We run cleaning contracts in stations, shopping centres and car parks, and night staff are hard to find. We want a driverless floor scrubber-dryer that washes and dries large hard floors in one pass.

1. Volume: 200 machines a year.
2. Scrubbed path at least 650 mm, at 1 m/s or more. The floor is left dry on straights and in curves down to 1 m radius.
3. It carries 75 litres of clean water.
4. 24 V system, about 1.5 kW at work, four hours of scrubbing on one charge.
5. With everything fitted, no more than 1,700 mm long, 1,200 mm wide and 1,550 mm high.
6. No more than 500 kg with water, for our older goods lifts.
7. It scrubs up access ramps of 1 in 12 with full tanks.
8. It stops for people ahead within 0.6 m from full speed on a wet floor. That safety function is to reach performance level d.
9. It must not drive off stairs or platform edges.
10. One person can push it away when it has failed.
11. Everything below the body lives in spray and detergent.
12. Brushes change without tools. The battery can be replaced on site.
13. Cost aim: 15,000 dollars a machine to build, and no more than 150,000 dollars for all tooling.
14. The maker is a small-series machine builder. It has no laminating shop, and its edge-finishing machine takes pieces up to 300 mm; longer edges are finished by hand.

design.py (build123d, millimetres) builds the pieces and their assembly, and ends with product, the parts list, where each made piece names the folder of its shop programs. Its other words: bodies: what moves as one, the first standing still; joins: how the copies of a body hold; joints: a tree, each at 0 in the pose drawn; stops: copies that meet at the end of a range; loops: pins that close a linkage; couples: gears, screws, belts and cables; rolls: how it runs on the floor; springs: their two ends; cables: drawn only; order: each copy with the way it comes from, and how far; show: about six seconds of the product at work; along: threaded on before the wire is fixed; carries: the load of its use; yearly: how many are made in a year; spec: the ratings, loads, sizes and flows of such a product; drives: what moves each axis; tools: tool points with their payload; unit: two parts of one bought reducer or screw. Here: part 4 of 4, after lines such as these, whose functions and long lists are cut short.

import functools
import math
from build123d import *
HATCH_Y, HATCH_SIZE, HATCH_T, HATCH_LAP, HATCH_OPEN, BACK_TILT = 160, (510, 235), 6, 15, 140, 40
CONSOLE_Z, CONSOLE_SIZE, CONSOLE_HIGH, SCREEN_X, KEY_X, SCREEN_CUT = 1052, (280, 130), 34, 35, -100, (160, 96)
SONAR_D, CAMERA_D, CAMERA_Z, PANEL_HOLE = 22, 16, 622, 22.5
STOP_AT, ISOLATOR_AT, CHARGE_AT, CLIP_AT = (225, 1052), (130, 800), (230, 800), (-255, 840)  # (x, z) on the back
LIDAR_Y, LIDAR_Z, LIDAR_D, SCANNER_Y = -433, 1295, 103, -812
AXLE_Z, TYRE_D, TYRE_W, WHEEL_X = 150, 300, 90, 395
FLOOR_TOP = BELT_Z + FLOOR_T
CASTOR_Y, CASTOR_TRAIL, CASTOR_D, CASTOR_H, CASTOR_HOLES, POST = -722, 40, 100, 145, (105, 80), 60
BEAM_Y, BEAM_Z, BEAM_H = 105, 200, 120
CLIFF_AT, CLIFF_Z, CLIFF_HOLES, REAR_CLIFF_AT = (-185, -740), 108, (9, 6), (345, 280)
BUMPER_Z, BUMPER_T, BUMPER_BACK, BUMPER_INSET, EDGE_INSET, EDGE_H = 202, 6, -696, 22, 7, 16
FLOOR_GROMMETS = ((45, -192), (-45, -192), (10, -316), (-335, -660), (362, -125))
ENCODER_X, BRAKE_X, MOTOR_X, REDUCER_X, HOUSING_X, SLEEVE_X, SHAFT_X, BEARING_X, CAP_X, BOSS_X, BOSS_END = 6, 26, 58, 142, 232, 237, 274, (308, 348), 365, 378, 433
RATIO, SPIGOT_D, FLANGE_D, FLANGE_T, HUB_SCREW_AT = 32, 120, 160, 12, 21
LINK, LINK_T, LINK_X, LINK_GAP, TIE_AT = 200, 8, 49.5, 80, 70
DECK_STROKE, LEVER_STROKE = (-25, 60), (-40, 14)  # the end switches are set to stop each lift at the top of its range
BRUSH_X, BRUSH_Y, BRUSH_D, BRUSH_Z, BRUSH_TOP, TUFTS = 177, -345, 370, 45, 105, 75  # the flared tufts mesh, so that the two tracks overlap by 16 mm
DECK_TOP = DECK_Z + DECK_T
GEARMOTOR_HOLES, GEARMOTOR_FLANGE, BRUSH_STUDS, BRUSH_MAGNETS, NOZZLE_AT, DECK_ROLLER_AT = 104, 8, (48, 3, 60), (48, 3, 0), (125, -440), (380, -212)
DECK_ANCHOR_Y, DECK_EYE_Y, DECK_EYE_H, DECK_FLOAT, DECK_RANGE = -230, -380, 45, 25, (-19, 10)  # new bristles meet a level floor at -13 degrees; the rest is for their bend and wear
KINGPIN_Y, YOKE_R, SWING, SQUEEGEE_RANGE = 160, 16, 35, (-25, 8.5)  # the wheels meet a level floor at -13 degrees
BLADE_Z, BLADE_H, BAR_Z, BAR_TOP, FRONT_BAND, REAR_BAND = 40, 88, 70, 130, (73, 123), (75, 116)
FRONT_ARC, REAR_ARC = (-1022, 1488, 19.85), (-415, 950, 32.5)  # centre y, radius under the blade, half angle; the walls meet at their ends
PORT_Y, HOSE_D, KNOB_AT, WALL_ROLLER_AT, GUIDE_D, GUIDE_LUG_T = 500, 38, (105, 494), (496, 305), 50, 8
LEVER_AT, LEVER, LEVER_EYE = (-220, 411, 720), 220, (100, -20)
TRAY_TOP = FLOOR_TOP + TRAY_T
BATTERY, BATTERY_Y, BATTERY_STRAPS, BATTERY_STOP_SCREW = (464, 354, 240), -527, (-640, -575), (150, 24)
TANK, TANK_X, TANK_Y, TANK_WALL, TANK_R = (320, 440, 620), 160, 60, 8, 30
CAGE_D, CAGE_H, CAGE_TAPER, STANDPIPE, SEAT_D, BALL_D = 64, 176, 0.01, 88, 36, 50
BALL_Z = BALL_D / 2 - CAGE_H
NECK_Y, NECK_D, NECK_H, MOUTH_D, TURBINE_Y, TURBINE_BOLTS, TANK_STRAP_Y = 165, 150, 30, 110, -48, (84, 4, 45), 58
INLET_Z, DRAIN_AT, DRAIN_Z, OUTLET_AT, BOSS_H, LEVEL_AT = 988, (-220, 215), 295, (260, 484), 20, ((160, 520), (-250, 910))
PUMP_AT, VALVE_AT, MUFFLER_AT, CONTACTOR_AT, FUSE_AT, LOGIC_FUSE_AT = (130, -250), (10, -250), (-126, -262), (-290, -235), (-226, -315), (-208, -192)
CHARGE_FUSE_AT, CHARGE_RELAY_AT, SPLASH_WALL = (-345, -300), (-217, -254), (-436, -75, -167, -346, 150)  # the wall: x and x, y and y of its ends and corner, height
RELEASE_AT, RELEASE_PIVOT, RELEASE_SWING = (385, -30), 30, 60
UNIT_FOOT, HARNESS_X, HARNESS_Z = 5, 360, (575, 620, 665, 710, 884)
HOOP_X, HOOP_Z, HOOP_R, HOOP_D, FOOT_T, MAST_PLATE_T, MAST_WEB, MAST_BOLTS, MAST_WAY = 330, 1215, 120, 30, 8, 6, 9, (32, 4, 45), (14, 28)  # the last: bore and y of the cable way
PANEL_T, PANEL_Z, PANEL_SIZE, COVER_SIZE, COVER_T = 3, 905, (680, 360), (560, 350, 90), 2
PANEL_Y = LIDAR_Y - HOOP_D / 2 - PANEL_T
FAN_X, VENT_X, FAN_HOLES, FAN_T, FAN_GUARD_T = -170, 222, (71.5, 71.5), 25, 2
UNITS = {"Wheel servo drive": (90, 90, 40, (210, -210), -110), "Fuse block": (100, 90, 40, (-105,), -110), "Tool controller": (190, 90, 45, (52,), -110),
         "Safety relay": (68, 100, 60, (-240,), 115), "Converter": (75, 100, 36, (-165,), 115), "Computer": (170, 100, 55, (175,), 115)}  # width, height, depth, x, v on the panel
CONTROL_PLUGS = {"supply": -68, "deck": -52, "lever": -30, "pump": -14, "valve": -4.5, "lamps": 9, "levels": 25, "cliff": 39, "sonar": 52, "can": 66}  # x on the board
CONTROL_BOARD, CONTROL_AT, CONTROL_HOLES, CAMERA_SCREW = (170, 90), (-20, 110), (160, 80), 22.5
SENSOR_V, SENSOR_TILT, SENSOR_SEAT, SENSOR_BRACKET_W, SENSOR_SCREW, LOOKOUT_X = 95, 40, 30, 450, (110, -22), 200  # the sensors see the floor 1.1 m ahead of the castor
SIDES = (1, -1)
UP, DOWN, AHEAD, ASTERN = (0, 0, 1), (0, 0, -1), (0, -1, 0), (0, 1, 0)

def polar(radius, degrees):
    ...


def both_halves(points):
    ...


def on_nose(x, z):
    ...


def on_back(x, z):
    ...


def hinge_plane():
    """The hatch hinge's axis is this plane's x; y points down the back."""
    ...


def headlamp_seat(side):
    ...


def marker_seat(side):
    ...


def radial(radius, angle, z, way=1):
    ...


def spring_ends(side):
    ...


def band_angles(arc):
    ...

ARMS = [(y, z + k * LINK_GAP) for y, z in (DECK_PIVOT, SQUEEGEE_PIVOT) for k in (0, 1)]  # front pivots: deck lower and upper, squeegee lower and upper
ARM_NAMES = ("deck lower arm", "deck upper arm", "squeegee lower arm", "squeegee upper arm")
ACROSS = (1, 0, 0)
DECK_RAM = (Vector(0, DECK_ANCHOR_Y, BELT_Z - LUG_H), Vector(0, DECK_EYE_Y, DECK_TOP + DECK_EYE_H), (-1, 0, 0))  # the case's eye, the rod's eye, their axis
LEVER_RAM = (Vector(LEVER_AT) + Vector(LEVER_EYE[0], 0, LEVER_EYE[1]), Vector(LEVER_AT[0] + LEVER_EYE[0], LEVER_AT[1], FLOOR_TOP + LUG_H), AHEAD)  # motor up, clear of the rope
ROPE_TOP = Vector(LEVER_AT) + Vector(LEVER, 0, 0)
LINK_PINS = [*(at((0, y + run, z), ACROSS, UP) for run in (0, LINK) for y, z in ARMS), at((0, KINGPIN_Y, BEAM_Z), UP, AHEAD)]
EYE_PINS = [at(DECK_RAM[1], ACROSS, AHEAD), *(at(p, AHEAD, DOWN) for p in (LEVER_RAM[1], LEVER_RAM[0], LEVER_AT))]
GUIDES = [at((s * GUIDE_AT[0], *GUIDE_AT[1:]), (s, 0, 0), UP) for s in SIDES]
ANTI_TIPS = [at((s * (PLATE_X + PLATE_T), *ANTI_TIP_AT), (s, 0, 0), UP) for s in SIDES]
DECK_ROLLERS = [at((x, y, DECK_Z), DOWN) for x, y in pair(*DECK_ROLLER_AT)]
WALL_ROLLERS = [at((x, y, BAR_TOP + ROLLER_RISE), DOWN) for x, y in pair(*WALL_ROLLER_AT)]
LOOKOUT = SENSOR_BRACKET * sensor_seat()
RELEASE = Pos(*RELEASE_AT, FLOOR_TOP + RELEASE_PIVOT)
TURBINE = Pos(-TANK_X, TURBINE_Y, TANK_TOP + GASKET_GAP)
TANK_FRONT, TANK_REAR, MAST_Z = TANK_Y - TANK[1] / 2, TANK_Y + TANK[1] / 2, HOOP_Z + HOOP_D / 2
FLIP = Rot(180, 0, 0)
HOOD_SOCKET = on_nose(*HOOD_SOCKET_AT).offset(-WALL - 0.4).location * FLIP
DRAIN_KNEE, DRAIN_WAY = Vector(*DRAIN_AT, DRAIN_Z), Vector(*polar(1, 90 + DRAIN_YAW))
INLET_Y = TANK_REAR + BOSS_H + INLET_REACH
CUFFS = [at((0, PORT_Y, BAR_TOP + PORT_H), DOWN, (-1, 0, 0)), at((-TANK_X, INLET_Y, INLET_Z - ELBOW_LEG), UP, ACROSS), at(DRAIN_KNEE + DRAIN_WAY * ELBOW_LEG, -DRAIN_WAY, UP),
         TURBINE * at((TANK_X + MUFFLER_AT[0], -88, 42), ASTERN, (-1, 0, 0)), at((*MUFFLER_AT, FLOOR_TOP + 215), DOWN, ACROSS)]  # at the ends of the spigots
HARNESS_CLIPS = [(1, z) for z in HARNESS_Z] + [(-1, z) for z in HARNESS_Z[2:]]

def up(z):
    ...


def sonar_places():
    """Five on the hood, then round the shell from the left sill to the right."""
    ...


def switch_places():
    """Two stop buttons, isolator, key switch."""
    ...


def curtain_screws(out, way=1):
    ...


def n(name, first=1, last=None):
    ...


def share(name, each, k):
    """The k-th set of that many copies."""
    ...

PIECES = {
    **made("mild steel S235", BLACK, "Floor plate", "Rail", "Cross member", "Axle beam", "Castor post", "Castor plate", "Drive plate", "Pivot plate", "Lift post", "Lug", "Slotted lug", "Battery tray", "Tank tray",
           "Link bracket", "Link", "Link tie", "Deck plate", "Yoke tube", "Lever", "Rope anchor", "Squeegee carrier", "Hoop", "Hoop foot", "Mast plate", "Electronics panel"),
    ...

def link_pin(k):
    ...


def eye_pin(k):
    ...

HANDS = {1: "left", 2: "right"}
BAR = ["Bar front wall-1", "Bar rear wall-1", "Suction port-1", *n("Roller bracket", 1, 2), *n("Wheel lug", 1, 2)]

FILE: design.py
BODIES = {
    "frame": [],
    **{f"{hand} wheel": [*(f"{name}-{k}" for name in ("Wheel", "Tyre", "Wheel washer", "Wheel screw", "Wheel key", "Seal sleeve", "Inner spacer", "Half shaft", "Coupling sleeve", "Reducer output")),
                         *share("Shaft key", 2, k), *share("Bearing inner ring", 2, k)] for k, hand in HANDS.items()},
    **{f"{hand} rotor": [f"Wheel motor rotor-{k}", f"Reducer input-{k}", f"Hub set screw-{k}"] for k, hand in HANDS.items()},
    "castor fork": ["Castor fork-1"],
    "castor wheel": ["Castor wheel-1"],
    **{name: [*share("Link", 2, k), f"Link tie-{k}", *share("Bush", 2, k), *share("Bush", 2, k + 4)] for k, name in enumerate(ARM_NAMES, 1)},
    "deck": ["Deck plate-1", "Link bracket-2", *n("Slotted lug", 1, 2), "Brush shroud-1", *n("Shroud washer", 1, 6), *n("Shroud screw", 1, 6), *n("Splash curtain", 1, 2), *n("Curtain band", 1, 2), *n("Curtain screw", 1, 10),
             *n("Curtain washer", 1, 10), *n("Curtain nut", 1, 10), *n("Guide wheel nut", 1, 2),
             *n("Brush gearmotor", 1, 2), *n("Gearmotor screw", 1, 8), *n("Water nozzle", 1, 2), *n("Guide wheel screw", 1, 2), *link_pin(5), *link_pin(6), *eye_pin(1)],
    **{f"{hand} brush": [f"Brush gearmotor output-{k}", f"Shaft key-{k + 4}", f"Brush driver-{k}", f"Wheel washer-{k + 2}", f"Driver washer-{k}", f"Driver screw-{k}",
                         f"Disc brush-{k}", f"Brush ring-{k}", *share("Brush stud", 3, k), *share("Brush magnet", 3, k)]
       for k, hand in HANDS.items()},
    **{f"{hand} deck roller": [f"Guide wheel-{k}"] for k, hand in HANDS.items()},
    "deck actuator": ["Actuator case-1"],
    "deck rod": ["Actuator rod-1"],
    "yoke": ["Yoke tube-1", "Link bracket-3", *n("Lug", 4, 5), *share("Bush", 2, 9), *link_pin(3), *link_pin(4)],
    "squeegee": ["Squeegee carrier-1", "Link bracket-4", "Bar top-1", "Bar throat-1", *BAR, "Front blade-1", "Rear blade-1", "Front band-1", "Rear band-1", *n("Band screw", 1, 12), *n("Star knob", 1, 2),
                 "Hose cuff-1", *n("Knob washer", 1, 2), *n("Wall roller screw", 1, 2), *n("Guide wheel screw", 3, 4), *n("Guide wheel nut", 3, 4), *n("Roller nut", 1, 2), *link_pin(7),
                 *n("Wheel slide", 1, 2), *n("Slide washer", 1, 4), *n("Slide screw", 1, 4), *n("Jack screw", 1, 4), *n("Jack nut", 1, 4)],
    **{f"{hand} wall roller": [f"Wall roller-{k}"] for k, hand in HANDS.items()},
    **{f"{hand} guide wheel": [f"Guide wheel-{k + 2}"] for k, hand in HANDS.items()},
    **{f"{hand} anti-tip roller": [f"Guide wheel-{k + 4}"] for k, hand in HANDS.items()},
    "lever": [*n("Lever", 1, 2), "Rope anchor-1", *eye_pin(3)],
    "lever actuator": ["Actuator case-2"],
    "lever rod": ["Actuator rod-2"],
    "float": ["Float ball-1"],
    "brake release": ["Brake release lever-1"],
    "hatch": ["Hatch-1", "Hinge leaf-1", "Hatch handle-1"],
}
BODIES["squeegee upper arm"] += [*link_pin(8), "Rope spool-1"]  # every pin floats between its clips and is listed with one of the bodies that it joins


def joined(how, base, *others):
    return [[other, base, how] for other in others]


LAMPS = [f"{hand} {kind}" for kind in ("headlamp", "marker") for hand in ("Left", "Right")]
JOINS = [
    # MIG fillet welds; the stainless bar is TIG welded
    *joined("weld", "Floor plate-1", *n("Rail", 1, 2), *n("Cross member", 1, 3), "Castor post-1", "Lift post-1", "Battery tray-1", "Tank tray-1", "Splash wall-1", "Tapped lug-1", *n("Lug", 1, 3)),
    *(j for k in HANDS for j in joined("weld", f"Rail-{k}", *n("Cross member", 1, 3), f"Drive plate-{k}")),
    *joined("weld", "Castor post-1", "Cross member-1", "Castor plate-1", "Link bracket-1", "Scanner plate-1", "Bumper plate-1"),
    *joined("weld", "Axle beam-1", *n("Drive plate", 1, 2), *n("Pivot plate", 1, 2), *n("Lug", 6, 7), "Drive guard-1"),
    *(j for k in range(1, 5) for j in joined("weld", f"Link tie-{k}", *share("Link", 2, k))),
    *joined("weld", "Deck plate-1", "Link bracket-2", *n("Slotted lug", 1, 2)),
    *joined("weld", "Link bracket-3", "Yoke tube-1", *n("Lug", 4, 5)),
    *joined("weld", "Squeegee carrier-1", "Link bracket-4"),
    *joined("weld", "Bar top-1", *BAR), [*BAR[:2], "weld"], *joined("weld", "Bar throat-1", *BAR[:3]),
    *joined("weld", "Rope anchor-1", *n("Lever", 1, 2)),
    *joined("weld", "Hoop-1", *n("Hoop foot", 1, 2), "Mast plate-1", "Electronics panel-1"),
    *([f"Bush-{k}", f"Link-{(k - 1) % 8 + 1}", "press"] for k in range(1, 17)),
    *joined("press", "Yoke tube-1", *share("Bush", 2, 9)),
    *(j for k in HANDS for j in (*joined("press", f"Half shaft-{k}", *share("Bearing inner ring", 2, k)), *joined("press", f"Bearing housing-{k}", *share("Bearing outer ring", 2, k)),
                                 [f"Shaft seal-{k}", f"Seal cap-{k}", "press"], [f"Tyre-{k}", f"Wheel-{k}", "overmould"],
                                 [f"Reducer plug-{k}", f"Reducer case-{k}", "press"], [f"Level switch-{k}", f"Level seal-{k}", "press"],
                                 *joined("magnet", f"Brush ring-{k}", *share("Brush magnet", 3, k)))),
    ["Level seal-1", "Clean tank-1", "press"], ["Level seal-2", "Recovery tank-1", "press"],
    ["Outlet boss-1", "Clean tank-1", "weld"], *joined("weld", "Recovery tank-1", *n("Hose boss", 1, 2)),  # spin welded; the fittings go in with thread sealant
    ["Float screen-1", "Float cage-1", "clamp"], ["Socket cap-1", "Charge socket-1", "press"], ["Safety edge-1", "Bumper plate-1", "glue"], ["Roof seal-1", "Roof-1", "glue"],
    ["Mast bush-1", "Mast plate-1", "press"],
    *joined("rests", "Tank tray-1", "Clean tank-1", "Recovery tank-1"), ["Filler lid-1", "Clean tank-1", "rests"], ["Lid gasket-1", "Tank lid-1", "glue"],
    ["Lid gasket-1", "Recovery tank-1", "rests"],  # drawn as the suction squeezes it
    *joined("glue", "Float cage-1", "Turbine gasket-1", "Cage gasket-1"),
    *(j for k, name in enumerate((*n("Battery strap", 1, 2), "Tank strap-1"), 1) for j in joined("glue", name, *share("Strap pad", 2, k))),
    *joined("snap", "Tank strap-1", *n("Harness clip", 1, len(HARNESS_CLIPS))),
    *([f"Hose cuff-{k}", name, "clamp"] for k, name in enumerate(("Suction port-1", "Hose elbow-1", "Drain elbow-1", "Suction turbine-1", "Muffler-1"), 1)),
    # Medium thread locker holds what turns; other machine screws take it too, but for those with a lock nut and those undone in service, and it seals the turbine's screws
    *(j for k in HANDS for j in ([f"Wheel screw-{k}", f"Half shaft-{k}", "glue"], [f"Hub set screw-{k}", f"Reducer input-{k}", "glue"], [f"Driver screw-{k}", f"Brush gearmotor output-{k}", "glue"],
                                 [f"Roller nut-{k}", f"Wall roller screw-{k}", "glue"], *joined("glue", f"Brush driver-{k}", *share("Brush stud", 3, k), *share("Brush magnet", 3, k)))),
    ["Anchor screw-1", "Tapped lug-1", "glue"], *([f"Guide wheel screw-{k + 4}", f"Drive plate-{k}", "glue"] for k in HANDS),
    *joined("press", "Recovery tank-1", *n("Tank insert", 1, 4)),  # knurled and set with heat
    *joined("press", "Floor plate-1", *n("Floor nut", 1, 8)),
    *joined("press", "Electronics panel-1", *n("Board standoff", 1, 4), *n("Cover nut", 1, 4)),
    *joined("press", "Electronics cover-1", *n("Cover nut", 5, 6)),
    *([f"Bracket nut-{k}", name, "press"] for k, name in enumerate(n("Shell bracket", 1, 12) + n("Hood bracket", 1, 2), 1)),
    # Panels, brackets and glazing are bonded with methacrylate adhesive, in a jig that cradles the skin and pins each bracket at its hole in the chassis
    *(j for k, hand in ((1, "Left"), (2, "Right")) for j in (*joined("glue", f"{hand} liner-1", f"{hand} arch-1", f"{hand} pillar-1", "Roof-1", "Back panel-1", *share("Catch magnet", 6, k)),
                                                             *joined("glue", f"{hand} flank-1", *share("Catch stud", 6, k)),
                                                             *joined("glue", f"{hand} arch-1", *share("Shell bracket", 3, k)), *joined("glue", f"{hand} skirt-1", *share("Skirt bracket", 3, k)))),
    *joined("glue", "Tail skirt-1", *n("Skirt bracket", 7, 8)),
    *joined("glue", "Nose skirt-1", "Slot shelf-1"),
    *joined("glue", "Back panel-1", *n("Shell bracket", 7, 8), "Console-1", "Hinge base-1"),
    *joined("glue", "Hood-1", "Visor-1", "Hood socket-1", *n("Shell bracket", 9, 12), *n("Hood bracket", 1, 2), *n("Lamp stroke", 1, 4), *(f"{lamp} lens-1" for lamp in LAMPS)),
    *joined("glue", "Hatch-1", "Hinge leaf-1", "Hatch handle-1"),
    ["Hinge pin-1", "Hinge base-1", "glue"], ["Drain valve-1", "Hose clip-1", "clamp"],
    *([f"Catch stud-{k}", f"Catch magnet-{k}", "magnet"] for k in range(1, 13)),
    # Screen, lamp housings and sensors are bedded in butyl tape, which lets go when warmed
    ["Touchscreen-1", "Console-1", "glue"],
    *joined("glue", "Hood-1", "Nose camera-1", *(f"{lamp} housing-1" for lamp in LAMPS), *n("Ultrasonic sensor", 1, 5)),
    *(j for k, panel in ((6, "Left arch-1"), (8, "Back panel-1"), (10, "Right arch-1")) for j in joined("glue", panel, *n("Ultrasonic sensor", k, k + 1))),
]


def hinge(name, on, point, axis, span=None, moves=None, **more):
    return {"name": name, "type": "hinge", "on": on, "moves": moves or name, "at": list(point), "axis": list(axis), **({"range": list(span)} if span else {}), **more}


def slide(name, on, moves, point, axis, span, **more):
    return {"name": name, "type": "slide", "on": on, "moves": moves, "at": list(point), "axis": list(axis), "range": list(span), **more}


def ram(name, near, far, anchor, eye, axis, span):
    """An actuator whose near body is pinned to the frame."""
    return [hinge(near, "frame", anchor, axis), slide(name, near, far, eye, (eye - anchor).normalized(), span)]


JOINTS = [
    *(hinge(f"{hand} {part}", "frame", (s * x, 0, AXLE_Z), ACROSS) for s, hand in zip(SIDES, HANDS.values()) for part, x in (("wheel", BEARING_X[0] + 7), ("rotor", MOTOR_X + 5))),
    hinge("castor swivel", "frame", (0, CASTOR_Y, CASTOR_H - 16), UP, moves="castor fork"),
    hinge("castor wheel", "castor fork", (0, CASTOR_Y + CASTOR_TRAIL, CASTOR_D / 2), ACROSS),
    hinge("deck lift", "frame", (0, *ARMS[0]), ACROSS, DECK_RANGE, ARM_NAMES[0]),
    hinge(ARM_NAMES[1], "frame", (0, *ARMS[1]), ACROSS),
    hinge("deck level", ARM_NAMES[0], LINK_PINS[4].position, ACROSS, moves="deck"),
    *ram("deck stroke", "deck actuator", "deck rod", *DECK_RAM, DECK_STROKE),
    *(hinge(f"{hand} brush", "deck", (s * BRUSH_X, BRUSH_Y, DECK_TOP), UP) for s, hand in zip(SIDES, HANDS.values())),
    hinge("squeegee swing", "frame", (0, KINGPIN_Y, BEAM_Z), UP, (-SWING, SWING), "yoke"),
    hinge("squeegee drop", "yoke", (0, *ARMS[3]), ACROSS, SQUEEGEE_RANGE, ARM_NAMES[3]),
    hinge(ARM_NAMES[2], "yoke", (0, *ARMS[2]), ACROSS),
    hinge("squeegee level", ARM_NAMES[3], LINK_PINS[7].position, ACROSS, moves="squeegee"),
    hinge("squeegee lift", "frame", LEVER_AT, AHEAD, [a * LINK / LEVER for a in SQUEEGEE_RANGE], "lever"),  # at work it sinks to its end: 40 mm of slack rope let the bar swing and ride
    *ram("lever stroke", "lever rod", "lever actuator", LEVER_RAM[1], LEVER_RAM[0], AHEAD, LEVER_STROKE),
    *(hinge(f"{hand} {name}", on, (place * up(10)).position, axis) for name, on, places, axis in
      (("deck roller", "deck", DECK_ROLLERS, UP), ("wall roller", "squeegee", WALL_ROLLERS, UP), ("guide wheel", "squeegee", GUIDES, ACROSS), ("anti-tip roller", "frame", ANTI_TIPS, ACROSS))
      for hand, place in zip(HANDS.values(), places)),
    slide("float", "frame", "float", (TURBINE * up(BALL_Z)).position, UP, (0, -BALL_Z - STANDPIPE - math.sqrt(BALL_D ** 2 - SEAT_D ** 2) / 2), holds_by="load"),
    hinge("brake release", "frame", RELEASE.position, ACROSS, (0, RELEASE_SWING), holds_by=["Brake release lever-1", "Brake release base-1"]),
    hinge("hatch", "frame", hinge_plane().origin, ACROSS, (0, HATCH_OPEN), holds_by="hand"),
]


def put(names, way=None, travel=60, **more):
    return {"put": [names] if isinstance(names, str) else list(names), **({"from": list(way), "travel": travel} if way else {}), **more}


def unit(name, steps, way=None, travel=60, **more):
    """Built aside, then brought in."""
    return [{"group": name, "steps": steps}, put("@" + name, way, travel, **more)]


def normal(place):
    return tuple(Plane(place).z_dir)


def pinned(names, place, travel, clips_from=None):
    return [put(names[0], normal(place), travel), put(names[1:], clips_from or tuple(-Plane(place).x_dir), 15)]


def wheel_drive_steps(k, side):
    out, inward, keyside = (side, 0, 0), (-side, 0, 0), (0, side, 0)
    bearing = lambda j: put([f"Bearing inner ring-{j}", f"Bearing outer ring-{j}"], out, 130)
    return [
        {"group": f"shaft {k}", "steps": [put(f"Half shaft-{k}"), put(f"Shaft key-{2 * k}", keyside), bearing(2 * k - 1), put(f"Inner spacer-{k}", out, 120), put(f"Outer spacer-{k}", out, 120), bearing(2 * k)]},
        {"group": f"reducer {k}", "steps": [put([f"Reducer {part}-{k}" for part in ("case", "input", "output")]), put(f"Shaft key-{2 * k - 1}", keyside), put(f"Coupling sleeve-{k}", out)]},
        *unit(f"drive {k}", [
            put(f"Bearing housing-{k}"), put(f"@shaft {k}", out, 120), put(f"Seal cap-{k}", out, 80), put(share("Seal cap screw", 4, k), out), put(f"Shaft seal-{k}", out, 80),
            put(f"Seal sleeve-{k}", out, 80), put(f"Wheel key-{k}", keyside), put(f"@reducer {k}", inward, 90), put(share("Reducer screw", 4, k), inward),
            put([f"Wheel {part}-{k}" for part in ("motor stator", "motor rotor", "brake", "encoder")], inward), put(share("Motor screw", 4, k), inward, 130), put(f"Hub set screw-{k}", DOWN),
            put(f"Reducer plug-{k}", DOWN)], out, 460),
        put(share("Housing screw", 6, k), out),
        *unit(f"wheel {k}", [put(f"Wheel-{k}"), put(f"Tyre-{k}", inward, 110)], out, 130), put(f"Wheel washer-{k}", out), put(f"Wheel screw-{k}", out)]


def arm_steps(k):
    return [*unit(ARM_NAMES[k - 1], [put(f"Link tie-{k}"), put(f"Link-{2 * k - 1}", ACROSS), put(f"Link-{2 * k}", (-1, 0, 0)),
                                     *(put([f"Bush-{j}", f"Bush-{j + 8}"], (s, 0, 0)) for j, s in ((2 * k - 1, 1), (2 * k, -1)))], ASTERN, 40), *pinned(link_pin(k), LINK_PINS[k - 1], 145)]


def shell_side_steps(k, hand, side):
    out, first = (side, 0, 0), 6 if side > 0 else 10
    return {"group": f"{hand} side", "steps": [put(f"{hand} liner-1"), put(share("Catch magnet", 6, k), (-side, 0, 0)), put(f"{hand} arch-1", out, 180), put(f"{hand} pillar-1", out, 180),
                                               put(share("Shell bracket", 3, k), (-side, 0, 0)), put(share("Bracket nut", 3, k), UP, 20),
                                               *(put(f"Ultrasonic sensor-{j}", tuple(sonar_places()[j - 1].z_dir)) for j in (first, first + 1))]}


def panel_part_steps(name, nut, place):
    return [put(name, normal(place)), put(nut, normal(place * FLIP), 45)]


LAMP_SEATS = [seat(s) for seat in (headlamp_seat, marker_seat) for s in SIDES]
CONSOLE_WAY = tuple(on_back(0, CONSOLE_Z).z_dir)
ORDER = [
    put("Floor plate-1"), put(n("Rail", 1, 2), DOWN), put(n("Cross member", 1, 3), DOWN, 100), put("Castor post-1", DOWN, 100), put("Castor plate-1", DOWN), put("Link bracket-1", ASTERN),
    put(["Scanner plate-1", "Bumper plate-1"], AHEAD, 100), put(["Lug-1", "Tapped lug-1"], DOWN), put(n("Drive plate", 1, 2), DOWN, 100),
    *unit("axle beam", [put("Axle beam-1"), put("Pivot plate-1", DOWN), put("Pivot plate-2", UP), put(n("Lug", 6, 7), ASTERN), put("Drive guard-1", AHEAD)], DOWN, 250),
    put(["Lift post-1", "Battery tray-1", "Tank tray-1", *n("Lug", 2, 3)], UP), put("Splash wall-1", UP), put([*n("Floor nut", 1, 8), *n("Floor grommet", 1, 5)], UP),
    put(n("Shelf spacer", 1, 2), DOWN), put(n("Shelf screw", 1, 2), UP),
    *wheel_drive_steps(1, 1), *wheel_drive_steps(2, -1),
    put(["Castor top-1", "Castor fork-1", "Castor wheel-1"], DOWN), put(n("Castor screw", 1, 4), DOWN), put("Cliff sensor-1", DOWN), put(n("Cliff sensor screw", 1, 2), UP, 80),
    put(n("Cliff sensor", 2, 3), DOWN), put(n("Rear sensor screw", 1, 4), UP), put("Planar lidar-1", AHEAD, 120), put(n("Scanner screw", 1, 4), DOWN, 140), put("Safety edge-1", AHEAD, 100),
    *(step for k, s in zip((5, 6), SIDES) for step in (put(f"Guide wheel-{k}", ASTERN), put(f"Guide wheel screw-{k}", (s, 0, 0), 150))),

    *arm_steps(1), *arm_steps(2),
    *unit("deck", [
        put("Deck plate-1"), put(["Link bracket-2", *n("Slotted lug", 1, 2)], UP), put("Brush shroud-1", DOWN), put(n("Shroud washer", 1, 6), DOWN), put(n("Shroud screw", 1, 6), DOWN), put(n("Water nozzle", 1, 2), UP),
        put(["Actuator case-1", "Actuator rod-1"], UP), *pinned(eye_pin(1), EYE_PINS[0], 45),
        *(step for k, s in zip(HANDS, SIDES) for step in (
            put(f"Splash curtain-{k}", (s, 0, 0), 160), put(f"Curtain band-{k}", (s, 0, 0), 160),
            *(put(f"Curtain {part}-{j + 1}", normal(curtain_screws(0, way)[j]), 30) for j in range(5 * k - 5, 5 * k) for part, way in (("screw", 1), ("washer", -1), ("nut", -1))),
            put([f"Brush gearmotor-{k}", f"Brush gearmotor output-{k}"], UP, 80), put(share("Gearmotor screw", 4, k), UP), put(f"Shaft key-{k + 4}", ACROSS, 20), put(f"Brush driver-{k}", DOWN),
            put(f"Wheel washer-{k + 2}", DOWN), put(f"Driver washer-{k}", DOWN), put(f"Driver screw-{k}", DOWN), put([*share("Brush stud", 3, k), *share("Brush magnet", 3, k)], DOWN),
            put(f"Guide wheel-{k}", (s, 0, 0)), put(f"Guide wheel screw-{k}", DOWN), put(f"Guide wheel nut-{k}", UP)))], DOWN, 330),
    *pinned(link_pin(5), LINK_PINS[4], 145), *pinned(link_pin(6), LINK_PINS[5], 145), put("Anchor screw-1", ACROSS, 480),

    *unit("yoke", [put("Link bracket-3"), put("Yoke tube-1", AHEAD), put("Lug-4", ACROSS), put("Lug-5", (-1, 0, 0)), put("Bush-17", UP), put("Bush-18", DOWN)], ASTERN),
    *pinned(link_pin(9), LINK_PINS[8], 140), *arm_steps(3), *arm_steps(4), put(n("Centring spring", 1, 2), ASTERN),
    *unit("carrier", [put("Squeegee carrier-1"), put("Link bracket-4", UP), put(n("Jack nut", 1, 4), UP), put(n("Jack screw", 1, 4), UP)], ASTERN),
    *pinned(link_pin(7), LINK_PINS[6], 145), put("Rope spool-1", UP), *pinned(link_pin(8), LINK_PINS[7], 145),
    put(["Actuator case-2", "Actuator rod-2"], UP), *pinned(eye_pin(2), EYE_PINS[1], 45),
    *unit("lever", [put("Rope anchor-1"), put("Lever-1", AHEAD), put("Lever-2", ASTERN)], UP), *pinned(eye_pin(4), EYE_PINS[3], 45), *pinned(eye_pin(3), EYE_PINS[2], 45),

    *unit("clean tank", [put("Clean tank-1"), put(["Outlet boss-1", "Level seal-1"], AHEAD), put(["Ball valve-1", "Level switch-1"], AHEAD, 90)], UP),
    {"group": "float", "steps": [put("Float cage-1"), put("Turbine gasket-1", UP), put("Cage gasket-1", DOWN, 200), put("Float ball-1", DOWN), put("Float screen-1", DOWN, 120)]},
    *unit("recovery tank", [put("Recovery tank-1"), put("Level seal-2", AHEAD), put("Level switch-2", AHEAD, 90), put("Hose boss-1", ASTERN), put("Hose boss-2", DOWN),
                            put("Inlet bend-1", path=[[0, -90, 0], [0, 0, 150]]), put(n("Tank insert", 1, 4), UP), put("@float", UP, 200), put("Suction turbine-1", UP), put(n("Turbine screw", 1, 4), UP)], UP, 680),
    *unit("tank strap", [put("Tank strap-1"), put(n("Strap pad", 5, 6), DOWN), *(put(f"Harness clip-{k}", (s, 0, 0)) for k, (s, _) in enumerate(HARNESS_CLIPS, 1))], UP, 800),
    put(n("Strap screw", 5, 6), UP), put("Filler lid-1", UP), *unit("lid", [put("Tank lid-1"), put("Lid gasket-1", DOWN)], UP),
    put(["Water pump-1", "Solenoid valve-1", "Muffler-1", "Main contactor-1", "Main fuse-1", "Logic fuse-1", "Charge fuse-1", "Charge relay-1"], UP),
    put(["Brake release base-1", "Brake release lever-1"], UP), put(n("Floor screw", 1, 18), UP, 260),
    put("Hose cuff-4", AHEAD), put("Hose cuff-5", UP), put("Drain elbow-1", DOWN), put("Hose cuff-3", tuple(DRAIN_WAY)),

    {"group": "lidar", "steps": [put("Mast-1"), put(["Roof lidar-1", "Roof lidar window-1"], UP), put("Lidar screw-1", DOWN, 80)]},
    {"group": "lookout", "steps": [put("Sensor bracket-1"), put(["Depth camera-1", *n("Cliff sensor", 4, 5)], normal(LOOKOUT)), put(n("Camera screw", 1, 6), normal(LOOKOUT * FLIP))]},
    {"group": "cover", "steps": [put("Electronics cover-1"), put(n("Cover grommet", 1, 3), AHEAD), put([*n("Cover nut", 5, 6), "Fan-1"], ASTERN), put(n("Fan screw", 1, 4), AHEAD),
                                 put("Fan guard-1", ASTERN), put(n("Fan screw", 5, 8), ASTERN), put("@lookout", AHEAD), put(n("Cover screw", 5, 6), AHEAD)]},
    *unit("hoop", [
        put("Hoop-1"), put(n("Hoop foot", 1, 2), DOWN), put("Mast plate-1", UP), put("Electronics panel-1", AHEAD), put([*n("Board standoff", 1, 4), *n("Cover nut", 1, 4), *n("Panel grommet", 1, 6)], ASTERN),
        put("Mast bush-1", DOWN),
        put([f"{name}-{k + 1}" for name, sizes in UNITS.items() for k in range(len(sizes[3]))], AHEAD), put(n("Unit screw", 1, 14), ASTERN), put("Control board-1", AHEAD),
        put(n("Board screw", 1, 4), AHEAD), put("@cover", AHEAD, 110), put(n("Cover screw", 1, 4), AHEAD), put("@lidar", UP), put(n("Mast screw", 1, 4), DOWN)], UP),
    put(n("Hoop screw", 1, 4), UP), put(n("Hoop nut", 1, 4), DOWN),

    shell_side_steps(1, "Left", 1), shell_side_steps(2, "Right", -1),
    {"group": "console", "steps": [put("Console-1"), put("Touchscreen-1", CONSOLE_WAY), *panel_part_steps("Key switch-1", "Switch nut-4", switch_places()[3])]},
    *unit("body shell", [
        put("Back panel-1"), put(n("Shell bracket", 7, 8), AHEAD), put(n("Bracket nut", 7, 8), UP, 20), put("@console", CONSOLE_WAY), put("Hinge base-1", UP),
        *(step for k, name in enumerate(("Stop button-1", "Stop button-2", "Isolator-1")) for step in panel_part_steps(name, f"Switch nut-{k + 1}", switch_places()[k])),
        *panel_part_steps("Charge socket-1", "Socket nut-1", on_back(*CHARGE_AT).location), *(put(f"Ultrasonic sensor-{j}", tuple(sonar_places()[j - 1].z_dir)) for j in (8, 9)),
        put("Hose clip-1", ASTERN), put("Clip screw-1", tuple(on_back(*CLIP_AT).z_dir)), *(put(f"Clip {part}-1", tuple(-on_back(*CLIP_AT).z_dir)) for part in ("washer", "nut")),
        put("@Left side", (0, -1, -1), 100), put("@Right side", (0, -1, -1), 100), put("Roof-1", UP)], UP, 980),
    put(n("Shell screw", 1, 8), DOWN), put("Roof seal-1", UP, 100),  # the shell's leads are plugged in through the open flanks
    put("Battery-1", AHEAD, 600), put("Battery stop-1", AHEAD), put(n("Strap screw", 7, 8), UP),  # it is changed this way too, with the hood off
    *(step for k in (2, 1) for step in unit(f"battery strap {k}", [put(f"Battery strap-{k}"), put(share("Strap pad", 2, k), DOWN)], path=[[0, 0, 20], [0, -450, 0]])), put(n("Strap screw", 1, 4), UP),
    *({"group": lamp, "steps": [put(f"{lamp} housing-1"), put(f"{lamp.split()[1].title()} board-{k % 2 + 1}", tuple(seat.z_dir), 100), put(share("Lamp screw", 2, k + 1), tuple(seat.z_dir), 100)]}
      for k, (lamp, seat) in enumerate(zip(LAMPS, LAMP_SEATS))),
    *unit("hood", [
        put("Hood-1"), put("Visor-1", AHEAD, 150), put(n("Shell bracket", 9, 12), ASTERN), put(n("Bracket nut", 9, 12), UP, 20),
        *(step for k in HANDS for step in unit(f"hood bracket {k}", [put(f"Hood bracket-{k}"), put(f"Bracket nut-{k + 12}", AHEAD, 20)], ASTERN, 200)),
        put(n("Lamp stroke", 1, 4), AHEAD), put("Hood socket-1", normal(HOOD_SOCKET)), put("Hood plug-1", normal(HOOD_SOCKET)),
        *(step for lamp, seat in zip(LAMPS, LAMP_SEATS) for step in (put(f"{lamp} lens-1", tuple(seat.z_dir)), put("@" + lamp, tuple(-seat.z_dir)))),
        *(put(f"Ultrasonic sensor-{j}", tuple(sonar_places()[j - 1].z_dir)) for j in range(1, 6)), put("Nose camera-1", tuple(on_nose(0, CAMERA_Z).z_dir))], AHEAD, 420),
    put(n("Shell screw", 9, 12), DOWN),  # in service a spanner reaches these through the scanner's slot
    *(put(f"Shell screw-{k + 12}", path=[[0, 400, 0], [s * 150, 0, 0]]) for k, s in zip(HANDS, SIDES)),  # a long driver reaches them from the open flanks
    *(step for k, hand, s in ((1, "Left", 1), (2, "Right", -1)) for step in unit(f"{hand} flank", [put(f"{hand} flank-1"), put(share("Catch stud", 6, k), (-s, 0, 0))], (s, 0, 0), 180)),
    *unit("nose skirt", [put("Nose skirt-1"), put("Slot shelf-1", ASTERN, 160)], AHEAD, 200), put(n("Shelf washer", 1, 2), DOWN), put(n("Shelf screw", 3, 4), DOWN),
    *(step for k, hand, s in ((1, "Left", 1), (2, "Right", -1)) for step in unit(f"{hand} skirt", [put(f"{hand} skirt-1"), put(share("Skirt bracket", 3, k), (-s, 0, 0))], path=[[0, 0, -3], [s * 160, 0, 0]])),
    *unit("tail skirt", [put("Tail skirt-1"), put(n("Skirt bracket", 7, 8), AHEAD)], path=[[0, 0, -3], [0, 160, 0]]),
    put(n("Skirt screw", 1, 8), DOWN, 260),
    *unit("hatch", [put("Hatch-1"), put(["Hinge leaf-1", "Hatch handle-1"], UP)], UP), put("Hinge pin-1", ACROSS, 130),
    put("Hose elbow-1", ASTERN, 260), put("Hose cuff-2", DOWN), put("Drain valve-1", tuple(on_back(*CLIP_AT).y_dir)), put("Socket cap-1", tuple(on_back(*CHARGE_AT).z_dir)),
    *unit("squeegee bar", [
        put("Bar top-1"), put(BAR[0], DOWN), put(BAR[1], DOWN), put("Bar throat-1", DOWN), put(BAR[2:], UP, 90), put("Front blade-1", AHEAD), put("Front band-1", AHEAD), put("Rear blade-1", DOWN, 100), put("Rear band-1", DOWN, 100),
        *(put(name, normal(radial(1, a, 0, way)), 20) for k, arc, way in ((1, FRONT_ARC, -1), (2, REAR_ARC, 1)) for name, a in zip(share("Band screw", 6, k), band_angles(arc))),
        put(n("Wall roller", 1, 2), AHEAD), put(n("Wall roller screw", 1, 2), DOWN, 80), put(n("Roller nut", 1, 2), UP),
        *(step for k, s in zip((3, 4), SIDES) for step in (
            put(f"Wheel slide-{k - 2}", ASTERN), put(share("Slide washer", 2, k - 2), (-s, 0, 0)), put(share("Slide screw", 2, k - 2), (-s, 0, 0)),
            put(f"Guide wheel-{k}", ASTERN), put(f"Guide wheel screw-{k}", (s, 0, 0)), put(f"Guide wheel nut-{k}", (-s, 0, 0))))], ASTERN, 120),
    put(n("Knob washer", 1, 2), UP), put(n("Star knob", 1, 2), UP), put("Hose cuff-1", UP), *(put([f"Disc brush-{k}", f"Brush ring-{k}"], DOWN, 70) for k in HANDS),
]


def run(d, finish, *points, bend=3.6):
    """A cable or hose through corners, which are rounded; a body's name among them carries the points after it."""
    body, spots = "frame", []
    for p in points:
        if isinstance(p, str):
            body = p
        else:
            spots.append((body, Vector(p)))
    ways = [(b - a).normalized() for (_, a), (_, b) in zip(spots, spots[1:])]
    through = [(*spots[0], ways[0])]
    for (body, p), a, b in zip(spots[1:], ways, ways[1:]):
        back = bend * d * math.tan(math.radians(a.get_angle(b)) / 2)
        through += [(body, p - a * back, a), (body, p + b * back, b)] if back > 1 else [(body, p, b)]
    return {"d": d, "finish": finish, "through": [[body, [round(v, 1) for v in p], [round(v, 3) for v in way]] for body, p, way in [*through, (*spots[-1], ways[-1])]]}


def behind(place, depth, x=0, y=0):
    return (Location(place) * Pos(x, y, -depth)).position


PLUG_Y, LOW_ROW, HIGH_ROW, BOARD_ROW = PANEL_Y - 24, PANEL_Z - 57, PANEL_Z + 57, PANEL_Z + 65


def plug(x, row, z):
    """From a socket in the box into the channel between the two rows."""
    y = PANEL_Y - 12 if row == BOARD_ROW else PLUG_Y
    return [(x, y, row), *([(x, y, row - 14)] if row == BOARD_ROW else []), (x, PLUG_Y, z)]


def leaving(x, row, entry, v=0, y=PANEL_Y + 60):
    """From a socket out through an entry of the panel, or of the cover."""
    z = PANEL_Z + v
    return [*plug(x, row, z)[:None if abs(entry - x) > 36 else -1], (entry, PLUG_Y, z), (entry, y, z)]


def along(side, level, *stations):
    """Past the tanks, through a harness clip."""
    return [(side * HARNESS_X, y, HARNESS_Z[level]) for y in stations]


def on_board(name, beside=0):
    return CONTROL_AT[0] + CONTROL_PLUGS[name] + beside, BOARD_ROW


def jumper(d, finish, first, second, v):
    return run(d, finish, *plug(*first, PANEL_Z + v), *plug(*second, PANEL_Z + v)[::-1])


def sonar_bus(a, b, *by):
    first, second = sonar_places()[a], sonar_places()[b]
    return run(4, SIGNAL, behind(first, 22), behind(first, 42), *by, behind(second, 42), behind(second, 22))


def to_nose(k):
    """Down through the floor beside the battery, clear of its way out."""
    return [Vector(*FLOOR_GROMMETS[3], z) + Vector(polar(10, 72 * k)) for z in (760, 345)]


def to_hood(k):
    """A metre of slack: the hood stands half a metre ahead while its plug is undone."""
    loop = [(-20, -600, 720), (-170, -745, 720), (-170, -745, 460), (20, -745, 460)]
    return [*(Vector(p) + Vector(3, 3, 3) * k for p in loop), behind(HOOD_SOCKET, -125, 4 * k), behind(HOOD_SOCKET, -76, 4 * k)]


def from_hood_socket(x, y):
    return [behind(HOOD_SOCKET, -14, x, y), behind(HOOD_SOCKET, -14, 2 * x, 2 * y)]


PLUS, MINUS, POWER, SIGNAL, DATA, WATER = "#c0281e rubber", "black rubber", "#e07a1f rubber", "#77797d rubber", "#2f5fa8 rubber", "#bfe0ee plastic"
FRONT_Y, POST_Y, POST_Z, WATER_Z = PANEL_Y - 130, BATTERY_Y + 150, TRAY_TOP + BATTERY[2] + 14, OUTLET_AT[1]
STOP_L, STOP_R, ISOLATOR, KEY = switch_places()
CONSOLE, SOCKET, CLIP = on_back(0, CONSOLE_Z), on_back(*CHARGE_AT), on_back(*CLIP_AT)

# Rails
#   24 V traction, 55 A at work, 110 A with every motor at its rating, 180 A for seconds: battery, 150 A fuse, isolator, contactor, fuse block, on 25 mm2; the return goes from the block's bus bar to the battery.
#   24 V logic, 4 A: from ahead of the contactor through a 10 A fuse to the converter, the safety relay, the safety scanner and the cliff sensors, and back to the bus bar. The key switch enables them.
#   12 V, 10 A: converter to fan and computer (roof lidar, screen, USB cameras).
#   Control board, 24 V 4 A from the fuse block: its own regulators give 12 V (lamps, ultrasonic bus) and 5 V.
#   Charging, 29.2 V 50 A on 10 mm2: socket, charge relay, 63 A fuse, battery. The battery's management closes the relay only on the charger's pilot contact, and the computer then blocks travel.
# Loads
#   Wheel motors (6 A at work, 20 A rated, 55 A peak), brakes and encoders: their servo drives, 40 A fuses, 4 mm2 power and brake cable, encoder cable.
#   Brush gearmotors (10 A each at work, 20 A rated) and turbine (21 A): tool controller, 80 A fuse, 10 mm2 feed, 4 mm2 cables.
#   Actuators (2.7 A at full force, run in turn), pump (1 A), solenoid valve, lamps, level switches and ultrasonic sensors: control board.
#   Scrubbing takes 59 A or 1500 W in all; 85% of 280 Ah lasts 4 hours.
# Stops
#   The safety relay uses five of its six inputs: the stop buttons in series, the scanner's protective field (0.8 m ahead), the safety edge behind the nose skirt, the brake release's switch, and the cliff sensors.
#   It takes the torque off both servo drives and drops the contactor, whose mirror contact it watches; the brakes then close and the valve shuts. From 1.2 m/s that takes about 0.5 m on a wet, level floor.
#   The five cliff sensors share that last input, with their contacts in series, and report to the control board as well: two look 1.1 m ahead of the castor across the whole track, one down beside it, and two down 280 mm behind the wheels.
#   The drives hold starts to 0.5 m/s2, reversing to 0.3 m/s and travel on slopes to 1 m/s; the anti-tip rollers catch whatever else would rear the robot up.
CABLES = [
    run(10, PLUS, (-190, POST_Y, POST_Z), (-190, POST_Y, 730), (FUSE_AT[0] - 22, FUSE_AT[1], 730), (FUSE_AT[0] - 22, FUSE_AT[1], FLOOR_TOP + 44)),  # battery to fuse
    run(10, PLUS, (FUSE_AT[0] + 22, FUSE_AT[1], FLOOR_TOP + 44), (FUSE_AT[0] + 22, FUSE_AT[1], 620), *along(1, 1, -315, 330), behind(ISOLATOR, 155), behind(ISOLATOR, 45)),  # fuse to isolator
    run(10, PLUS, behind(ISOLATOR, 36, 0, -11), behind(ISOLATOR, 36, 0, -60), *along(1, 0, 320, -190), (-290, -190, 620), (-290, -218, 560), (-290, -218, FLOOR_TOP + 88)),  # isolator to contactor
    run(10, PLUS, *leaving(-113, LOW_ROW, -113, -4), (-290, -252, 760), (-290, -252, FLOOR_TOP + 88)),  # contactor to fuse block
    run(10, MINUS, *leaving(-99, LOW_ROW, -99, -4, POST_Y), (-70, POST_Y, 770), (-70, POST_Y, POST_Z)),  # return
    run(7, PLUS, (FUSE_AT[0] - 29, FUSE_AT[1], FLOOR_TOP + 37), (CHARGE_FUSE_AT[0] + 7, CHARGE_FUSE_AT[1] - 22, FLOOR_TOP + 37)),  # battery side of the main fuse to charge fuse
    run(7, PLUS, *((CHARGE_FUSE_AT[0], CHARGE_FUSE_AT[1] + 22, FLOOR_TOP + z) for z in (44, 115)), *((CHARGE_RELAY_AT[0] - 14, CHARGE_RELAY_AT[1], FLOOR_TOP + z) for z in (115, 64))),  # on to the charge relay
    run(7, PLUS, *((CHARGE_RELAY_AT[0] + 14, CHARGE_RELAY_AT[1], FLOOR_TOP + z) for z in (64, 160)), (-180, -300, 665), *along(1, 2, -300, 345), behind(SOCKET, 120, 8), behind(SOCKET, 45, 8)),  # on to the socket
    run(8, MINUS, (135, POST_Y, POST_Z + 6), (135, POST_Y, 750), *along(1, 3, -260, 345), behind(SOCKET, 135, -8), behind(SOCKET, 45, -8)),  # charging return and pilot
    run(4, SIGNAL, (150, POST_Y, POST_Z + 6), (150, POST_Y, 712), (150, -335, 712), *((CHARGE_RELAY_AT[0], CHARGE_RELAY_AT[1] - y, z) for y, z in ((38, 712), (38, 470), (21, 470)))),  # charge relay's coil
    run(5, PLUS, (-283, -218, 505), (-262, -218, 505), (LOGIC_FUSE_AT[0] - 22, LOGIC_FUSE_AT[1], 505), (LOGIC_FUSE_AT[0] - 22, LOGIC_FUSE_AT[1], FLOOR_TOP + 44)),  # contactor to logic fuse
    run(5, PLUS, *leaving(-150, HIGH_ROW, -105, 11, -370), (-186, -240, 640), *((LOGIC_FUSE_AT[0] + 22, LOGIC_FUSE_AT[1], FLOOR_TOP + z) for z in (100, 44))),  # logic feed
    jumper(5, MINUS, (-90, LOW_ROW), (-160, HIGH_ROW), 22),  # logic return
    *(run(2, lead, *plug(FAN_X + x, HIGH_ROW, PANEL_Z), (FAN_X + x, PANEL_Y - COVER_SIZE[2] + FAN_T, PANEL_Z)) for lead, x in ((PLUS, 1.5), (MINUS, -1.5))),  # fan
    run(4, DATA, *leaving(172, HIGH_ROW, 113, -7, POST_Y), (118, POST_Y, 770), (118, POST_Y, POST_Z + 6)),  # battery management
    run(4, SIGNAL, *leaving(-250, HIGH_ROW, -216, 11), (-350, -245, 780), (-350, -245, 460), (-316, -245, 460)),  # contactor's coil and mirror contact
    run(5, SIGNAL, *leaving(-242, HIGH_ROW, -205, 11, -380), *along(-1, 4, -260, 320), behind(STOP_R, 95), behind(STOP_R, 45)),  # stop circuit
    run(5, SIGNAL, behind(STOP_R, 38, -11), behind(STOP_L, 38, 11)),
    run(4, SIGNAL, behind(STOP_L, 45), behind(STOP_L, 65), behind(KEY, 95), behind(KEY, 45)),  # key switch, on spare cores of the stop cable
    run(4, SIGNAL, *leaving(-214, HIGH_ROW, -211, 3), (340, -230, 760), *((RELEASE_AT[0], RELEASE_AT[1] - y, z) for y, z in ((130, 560), (75, 445), (42, 445)))),  # brake release's switch
    run(5, SIGNAL, *leaving(-258, HIGH_ROW, -250, 0, FRONT_Y), *to_nose(2), (-330, -745, 345), (-90, SCANNER_Y - 10, 345), (-40, SCANNER_Y - 10, 345)),  # scanner's supply and safety outputs
    run(4, SIGNAL, *leaving(-236, HIGH_ROW, -240, 0, FRONT_Y), *to_nose(3), (-335, -724, 260), (-335, -724, BUMPER_Z + (BUMPER_T + EDGE_H) / 2)),  # safety edge
    run(4, SIGNAL, (-230, PLUG_Y, HIGH_ROW), (-230, PLUG_Y, LOW_ROW)), jumper(4, SIGNAL, (-180, LOW_ROW), (230, LOW_ROW), -32),  # safe torque off
    jumper(8, POWER, (-135, LOW_ROW), (-195, LOW_ROW), -26), jumper(8, POWER, (-80, LOW_ROW), (180, LOW_ROW), -16), jumper(9, POWER, (-70, LOW_ROW), (0, LOW_ROW), -24),  # fuse block to drives
    jumper(5, POWER, (-125, LOW_ROW), on_board("supply"), 14), jumper(4, POWER, (-185, HIGH_ROW), (-222, HIGH_ROW), 34),
    jumper(5, POWER, (-140, HIGH_ROW), (110, HIGH_ROW), 30),  # 12 V
    jumper(4, DATA, (120, HIGH_ROW), on_board("can", 2.5), 22), jumper(4, DATA, on_board("can", -2.5), (125, LOW_ROW), 4),  # CAN
    jumper(4, DATA, (135, LOW_ROW), (240, LOW_ROW), -38), jumper(4, DATA, (-25, LOW_ROW), (-240, LOW_ROW), -38),
    *(cable for s in SIDES for cable in (
        run(9, POWER, *leaving(s * 204, LOW_ROW, s * 204, -5), (s * 53, -196, 700), (s * 53, -196, 285), (s * 78, 0, 285), (s * 78, 0, AXLE_Z + 54)),  # wheel motor and brake
        run(5, SIGNAL, *leaving(s * 218, LOW_ROW, s * 218, -5), (s * 36, -186, 700), (s * 36, -186, 270), (s * 16, 0, 270), (s * 16, 0, AXLE_Z + 42)),  # encoder
        run(5, MINUS, (RELEASE_AT[0] + s * 6, RELEASE_AT[1] - 42, 470), *((FLOOR_GROMMETS[4][0] + s * 6, FLOOR_GROMMETS[4][1], z) for z in (470, 318 - s * 5)), (250, -125, 318 - s * 5),
            (s * (BRAKE_X + 10), 0, 318 - s * 5), (s * (BRAKE_X + 10), 0, AXLE_Z + 56), bend=9),  # Bowden cable of the brake release
        run(9, POWER, *leaving(60 + s * 40, LOW_ROW, 60 + s * 40, -6), (s * 47, -182, 680), (s * 47, -182, 370), "deck", (s * 90, -150, 290), (s * BRUSH_X, -200, 316), (s * BRUSH_X, BRUSH_Y + 82, 316)),
        run(9, WATER, (VALVE_AT[0] + s * 8, VALVE_AT[1] - 26, WATER_Z), (VALVE_AT[0] + s * 8, -316, WATER_Z), (VALVE_AT[0] + s * 8, -316, 370),
            "deck", (s * NOZZLE_AT[0], NOZZLE_AT[1], 350), (s * NOZZLE_AT[0], NOZZLE_AT[1], DECK_TOP + 24)))),
    run(9, POWER, *leaving(32, LOW_ROW, 32, 4), (-TANK_X, -200, 1160), (-TANK_X, TURBINE_Y - 46, 1160)),  # turbine
    run(6, POWER, *leaving(*on_board("deck"), -48, -6), (-41, -203, 720), (-41, -203, 400), "deck actuator", (-48, -215, 352), (-21, -215, 352)),
    run(6, POWER, *leaving(*on_board("lever"), -40, -10), *along(-1, 3, -200, 320), (-157, 320, 640), "lever actuator", (-157, LEVER_AT[1] - 18, 610)),
    run(5, POWER, *leaving(*on_board("pump"), -32, -6), (*PUMP_AT, 700), (*PUMP_AT, FLOOR_TOP + 175)),
    run(4, POWER, *leaving(*on_board("valve"), -28, 2), (*VALVE_AT, 700), (*VALVE_AT, FLOOR_TOP + 108)),

    run(4, SIGNAL, *leaving(*on_board("levels", 2.5), 20, 9), (160, -202, 700), (160, -202, 520), (160, TANK_FRONT - 18, 520)),  # level switches
    run(4, SIGNAL, *leaving(*on_board("levels", -2.5), 14, 4), *((LEVEL_AT[1][0], y, LEVEL_AT[1][1]) for y in (-230, TANK_FRONT - 18))),
    run(6, DATA, *leaving(160, HIGH_ROW, 111, 7), *along(1, 4, -260, 305), behind(CONSOLE, 110, SCREEN_X), behind(CONSOLE, 22 - CONSOLE_HIGH, SCREEN_X)),  # screen
    run(6, DATA, *leaving(150, HIGH_ROW, 102, 10), *((0, LIDAR_Y + MAST_WAY[1], z) for z in (1150, LIDAR_Z))),  # roof lidar
    run(6, DATA, *leaving(146, HIGH_ROW, 146, -6, FRONT_Y), *to_nose(4), (-315, -730, 345), (-90, SCANNER_Y + 10, 345), (-40, SCANNER_Y + 10, 345)),  # scanner's data
    run(4, DATA, *leaving(140, HIGH_ROW, 140, 8, FRONT_Y), behind(LOOKOUT, -13, 100), behind(LOOKOUT, -13, 62)),  # depth camera
    jumper(4, SIGNAL, (-264, HIGH_ROW), on_board("cliff"), 4),  # cliff sensors' reports to the control board
    run(4, SIGNAL, *leaving(-264, HIGH_ROW, -20, -12, FRONT_Y), *to_nose(0), (-300, -670, 280), (-150, -680, 180), (-150, -690, 126), (-150, -740, 126), (-171, -740, 126)),  # cliff sensors
    *(run(4, SIGNAL, *leaving(-264, HIGH_ROW, -20 + s * 8, 8, FRONT_Y), behind(LOOKOUT, -19, s * (LOOKOUT_X - 50)), behind(LOOKOUT, -19, s * (LOOKOUT_X - 14))) for s in SIDES),
    run(4, SIGNAL, *leaving(-264, HIGH_ROW, -28, -8, FRONT_Y), *to_nose(1), (-320, -580, 380), (-320, 200, 380), *((-REAR_CLIFF_AT[0], REAR_CLIFF_AT[1] - y, 400) for y in (30, 12))),
    run(4, SIGNAL, *((x, REAR_CLIFF_AT[1], z) for x, z in both_halves([(REAR_CLIFF_AT[0] - 14, 400), (312, 400), (312, 332)]))),
    run(4, POWER, *leaving(*on_board("lamps"), -26, 0, FRONT_Y), *to_hood(-1)),  # to the hood's plug: lamps, ultrasonic bus, nose camera
    run(4, SIGNAL, *leaving(*on_board("sonar", -2), -18, 0, FRONT_Y), *to_hood(0)),
    run(4, DATA, *leaving(134, HIGH_ROW, 134, -6, FRONT_Y), *to_hood(1)),
    *(run(4, POWER, *from_hood_socket(s * 30, v), (s * 235, -760, 560 - v), *((s * x, y, z) for x, y, z in by), behind(seat(s), 45, 0, low), behind(seat(s), 0, 0, low))  # the hood's own loom
      for seat, v, by, low in ((headlamp_seat, 4, (), -12), (marker_seat, -4, ((255, -740, 640), (365, -715, 700), (355, -625, 960)), -10)) for s in SIDES),
    run(4, DATA, *from_hood_socket(0, -18), behind(on_nose(0, CAMERA_Z), 60), behind(on_nose(0, CAMERA_Z), 24)),
    run(4, SIGNAL, *from_hood_socket(0, 18), behind(sonar_places()[2], 60), behind(sonar_places()[2], 22)),
    run(4, SIGNAL, *leaving(*on_board("sonar", 2), 24, -8), (345, -200, 700), behind(sonar_places()[5], 70), behind(sonar_places()[5], 22)),
    *(sonar_bus(k, k + 1) for k in (0, 1, 2, 3, 5, 9)), sonar_bus(6, 7, (380, 380, 450)), sonar_bus(7, 8), sonar_bus(8, 9, (-380, 380, 450)),
    run(12, WATER, (OUTLET_AT[0] - 42, PUMP_AT[1], WATER_Z), (PUMP_AT[0] + 55, PUMP_AT[1], WATER_Z)),
    run(12, WATER, (PUMP_AT[0] - 55, PUMP_AT[1], WATER_Z), (VALVE_AT[0] + 35, VALVE_AT[1], WATER_Z)),
    run(38, MINUS, CUFFS[3].position, (*MUFFLER_AT, CUFFS[3].position.Z), CUFFS[4].position, bend=3.25),  # exhaust hose
    run(42, MINUS, CUFFS[1].position, (-TANK_X, INLET_Y, 780), (270, 600, 550), "squeegee", (0, PORT_Y + 20, 290), CUFFS[0].position, bend=3),  # suction hose, a stretch hose laid in a bow for the bar's drop and swing
    run(40, MINUS, CUFFS[2].position, DRAIN_KNEE + DRAIN_WAY * 375, behind(CLIP, -34, 0, -140), behind(CLIP, -34, 0, -40), bend=3),  # drain hose, stowed; laid down, it falls all the way from the tank's floor
    run(3, "stainless steel", "lever", ROPE_TOP - Vector(0, 0, 6), ARM_NAMES[3], LINK_PINS[7].position + Vector(0, 0, 7.5)),  # lift rope, with a swaged eye round each groove
]

product = {
    "name": "Driverless scrubber-dryer",
    "yearly": 200,
    "pieces": PIECES,
    "bodies": BODIES,
    "joins": JOINS,
    "joints": JOINTS,
    "loops": [{"between": [a, b], "at": list(point), "axis": list(axis)} for a, b, point, axis in (
        (ARM_NAMES[1], "deck", LINK_PINS[5].position, ACROSS), (ARM_NAMES[2], "squeegee", LINK_PINS[6].position, ACROSS), ("lever actuator", "lever", LEVER_RAM[0], AHEAD),
        ("deck rod", "deck", DECK_RAM[1], ACROSS))],  # as the deck hangs; once the brushes stand, this pin runs on down its slot and the deck floats
    "couples": [*({"follows": f"{hand} rotor", "drive": f"{hand} wheel", "ratio": RATIO, "between": [f"Reducer input-{k}", f"Reducer output-{k}"], "unit": True} for k, hand in HANDS.items()),
                {"follows": "squeegee drop", "drive": "squeegee lift", "ratio": LEVER / LINK, "cable": True}],
    "stops": [*({"joint": "squeegee swing", "at": s * SWING, "between": ["Link bracket-3", "Pivot plate-2"]} for s in SIDES),
              *({"joint": "brake release", "at": angle, "between": ["Brake release lever-1", "Brake release base-1"]} for angle in (0, RELEASE_SWING)),
              {"joint": "hatch", "at": 0, "between": ["Hatch-1", "Back panel-1"]}, {"joint": "hatch", "at": HATCH_OPEN, "between": ["Hinge leaf-1", "Hinge base-1"]}],
    "springs": [{"copy": f"Centring spring-{k}", "from": ["yoke", list(spring_ends(s)[0])], "to": ["frame", list(spring_ends(s)[1])]} for k, s in zip(HANDS, SIDES)],
    "rolls": {"along": list(AHEAD), "wheels": [["left wheel", "Tyre-1"], ["right wheel", "Tyre-2"], ["castor wheel", "Castor wheel-1"]]},
    "drives": [*({"joint": f"{hand} wheel", "by": [f"Wheel motor stator-{k}", f"Wheel motor rotor-{k}"], "rated": 45, "peak": 110, "speed": 468, "brake": True} for k, hand in HANDS.items()),
               *({"joint": f"{hand} brush", "by": [f"Brush gearmotor-{k}", f"Brush gearmotor output-{k}"], "rated": 16, "peak": 32, "speed": 1200} for k, hand in HANDS.items()),
               # The actuators have no brake: their screws lock themselves
               {"joint": "deck lift", "by": ["Actuator case-1", "Actuator rod-1"], "rated": 175, "peak": 175, "speed": 5, "brake": True},  # 1500 N on an arm of 117 mm or more
               {"joint": "squeegee lift", "by": ["Actuator case-2", "Actuator rod-2"], "rated": 135, "peak": 135, "speed": 8.5, "brake": True}],  # 1500 N on 90 mm or more
    "tools": [{"on": "Clean tank-1", "at": [TANK_X, TANK_Y, TRAY_TOP + TANK[2] / 2], "payload_kg": 75}],
    "carries": [{"on": ["Tank tray-1"], "newtons": 740}],
    "cables": CABLES,
    "order": ORDER,
    "show": [{"light": True, "seconds": 0.4},
             {"move": {"deck lift": -round(math.degrees(math.asin(BRUSH_Z / LINK))), "squeegee lift": -round(math.degrees(BLADE_Z / LEVER), 1)}, "seconds": 1},
             {"move": {"roll": 500, "left brush": 1440, "right brush": -1440, "squeegee swing": 20}, "seconds": 1.8, "steady": True},
             {"move": {"roll": 1000, "left brush": 2880, "right brush": -2880, "squeegee swing": -20}, "seconds": 1.8, "steady": True},
             {"move": {"deck lift": 0, "squeegee lift": 0, "squeegee swing": 0, "hatch": HATCH_OPEN}, "seconds": 1.4}],
    "spec": {"grams": 350000, "size": [None, None, 1367], "volts": 24, "watts": 1500, "run_hours": 4,
             "flows": [{"of": "air", "in": [-TANK_X, INLET_Y, INLET_Z - 60], "out": list((CUFFS[3] * up(8)).position), "bore": 22},
                       {"of": "water", "in": [*DRAIN_AT, TRAY_TOP + 30], "out": list((CUFFS[2] * up(8)).position), "bore": 30},
                       {"of": "water", "in": [OUTLET_AT[0], TANK_FRONT + 30, WATER_Z], "out": [OUTLET_AT[0] - 38, PUMP_AT[1], WATER_Z], "bore": 6}]},
}
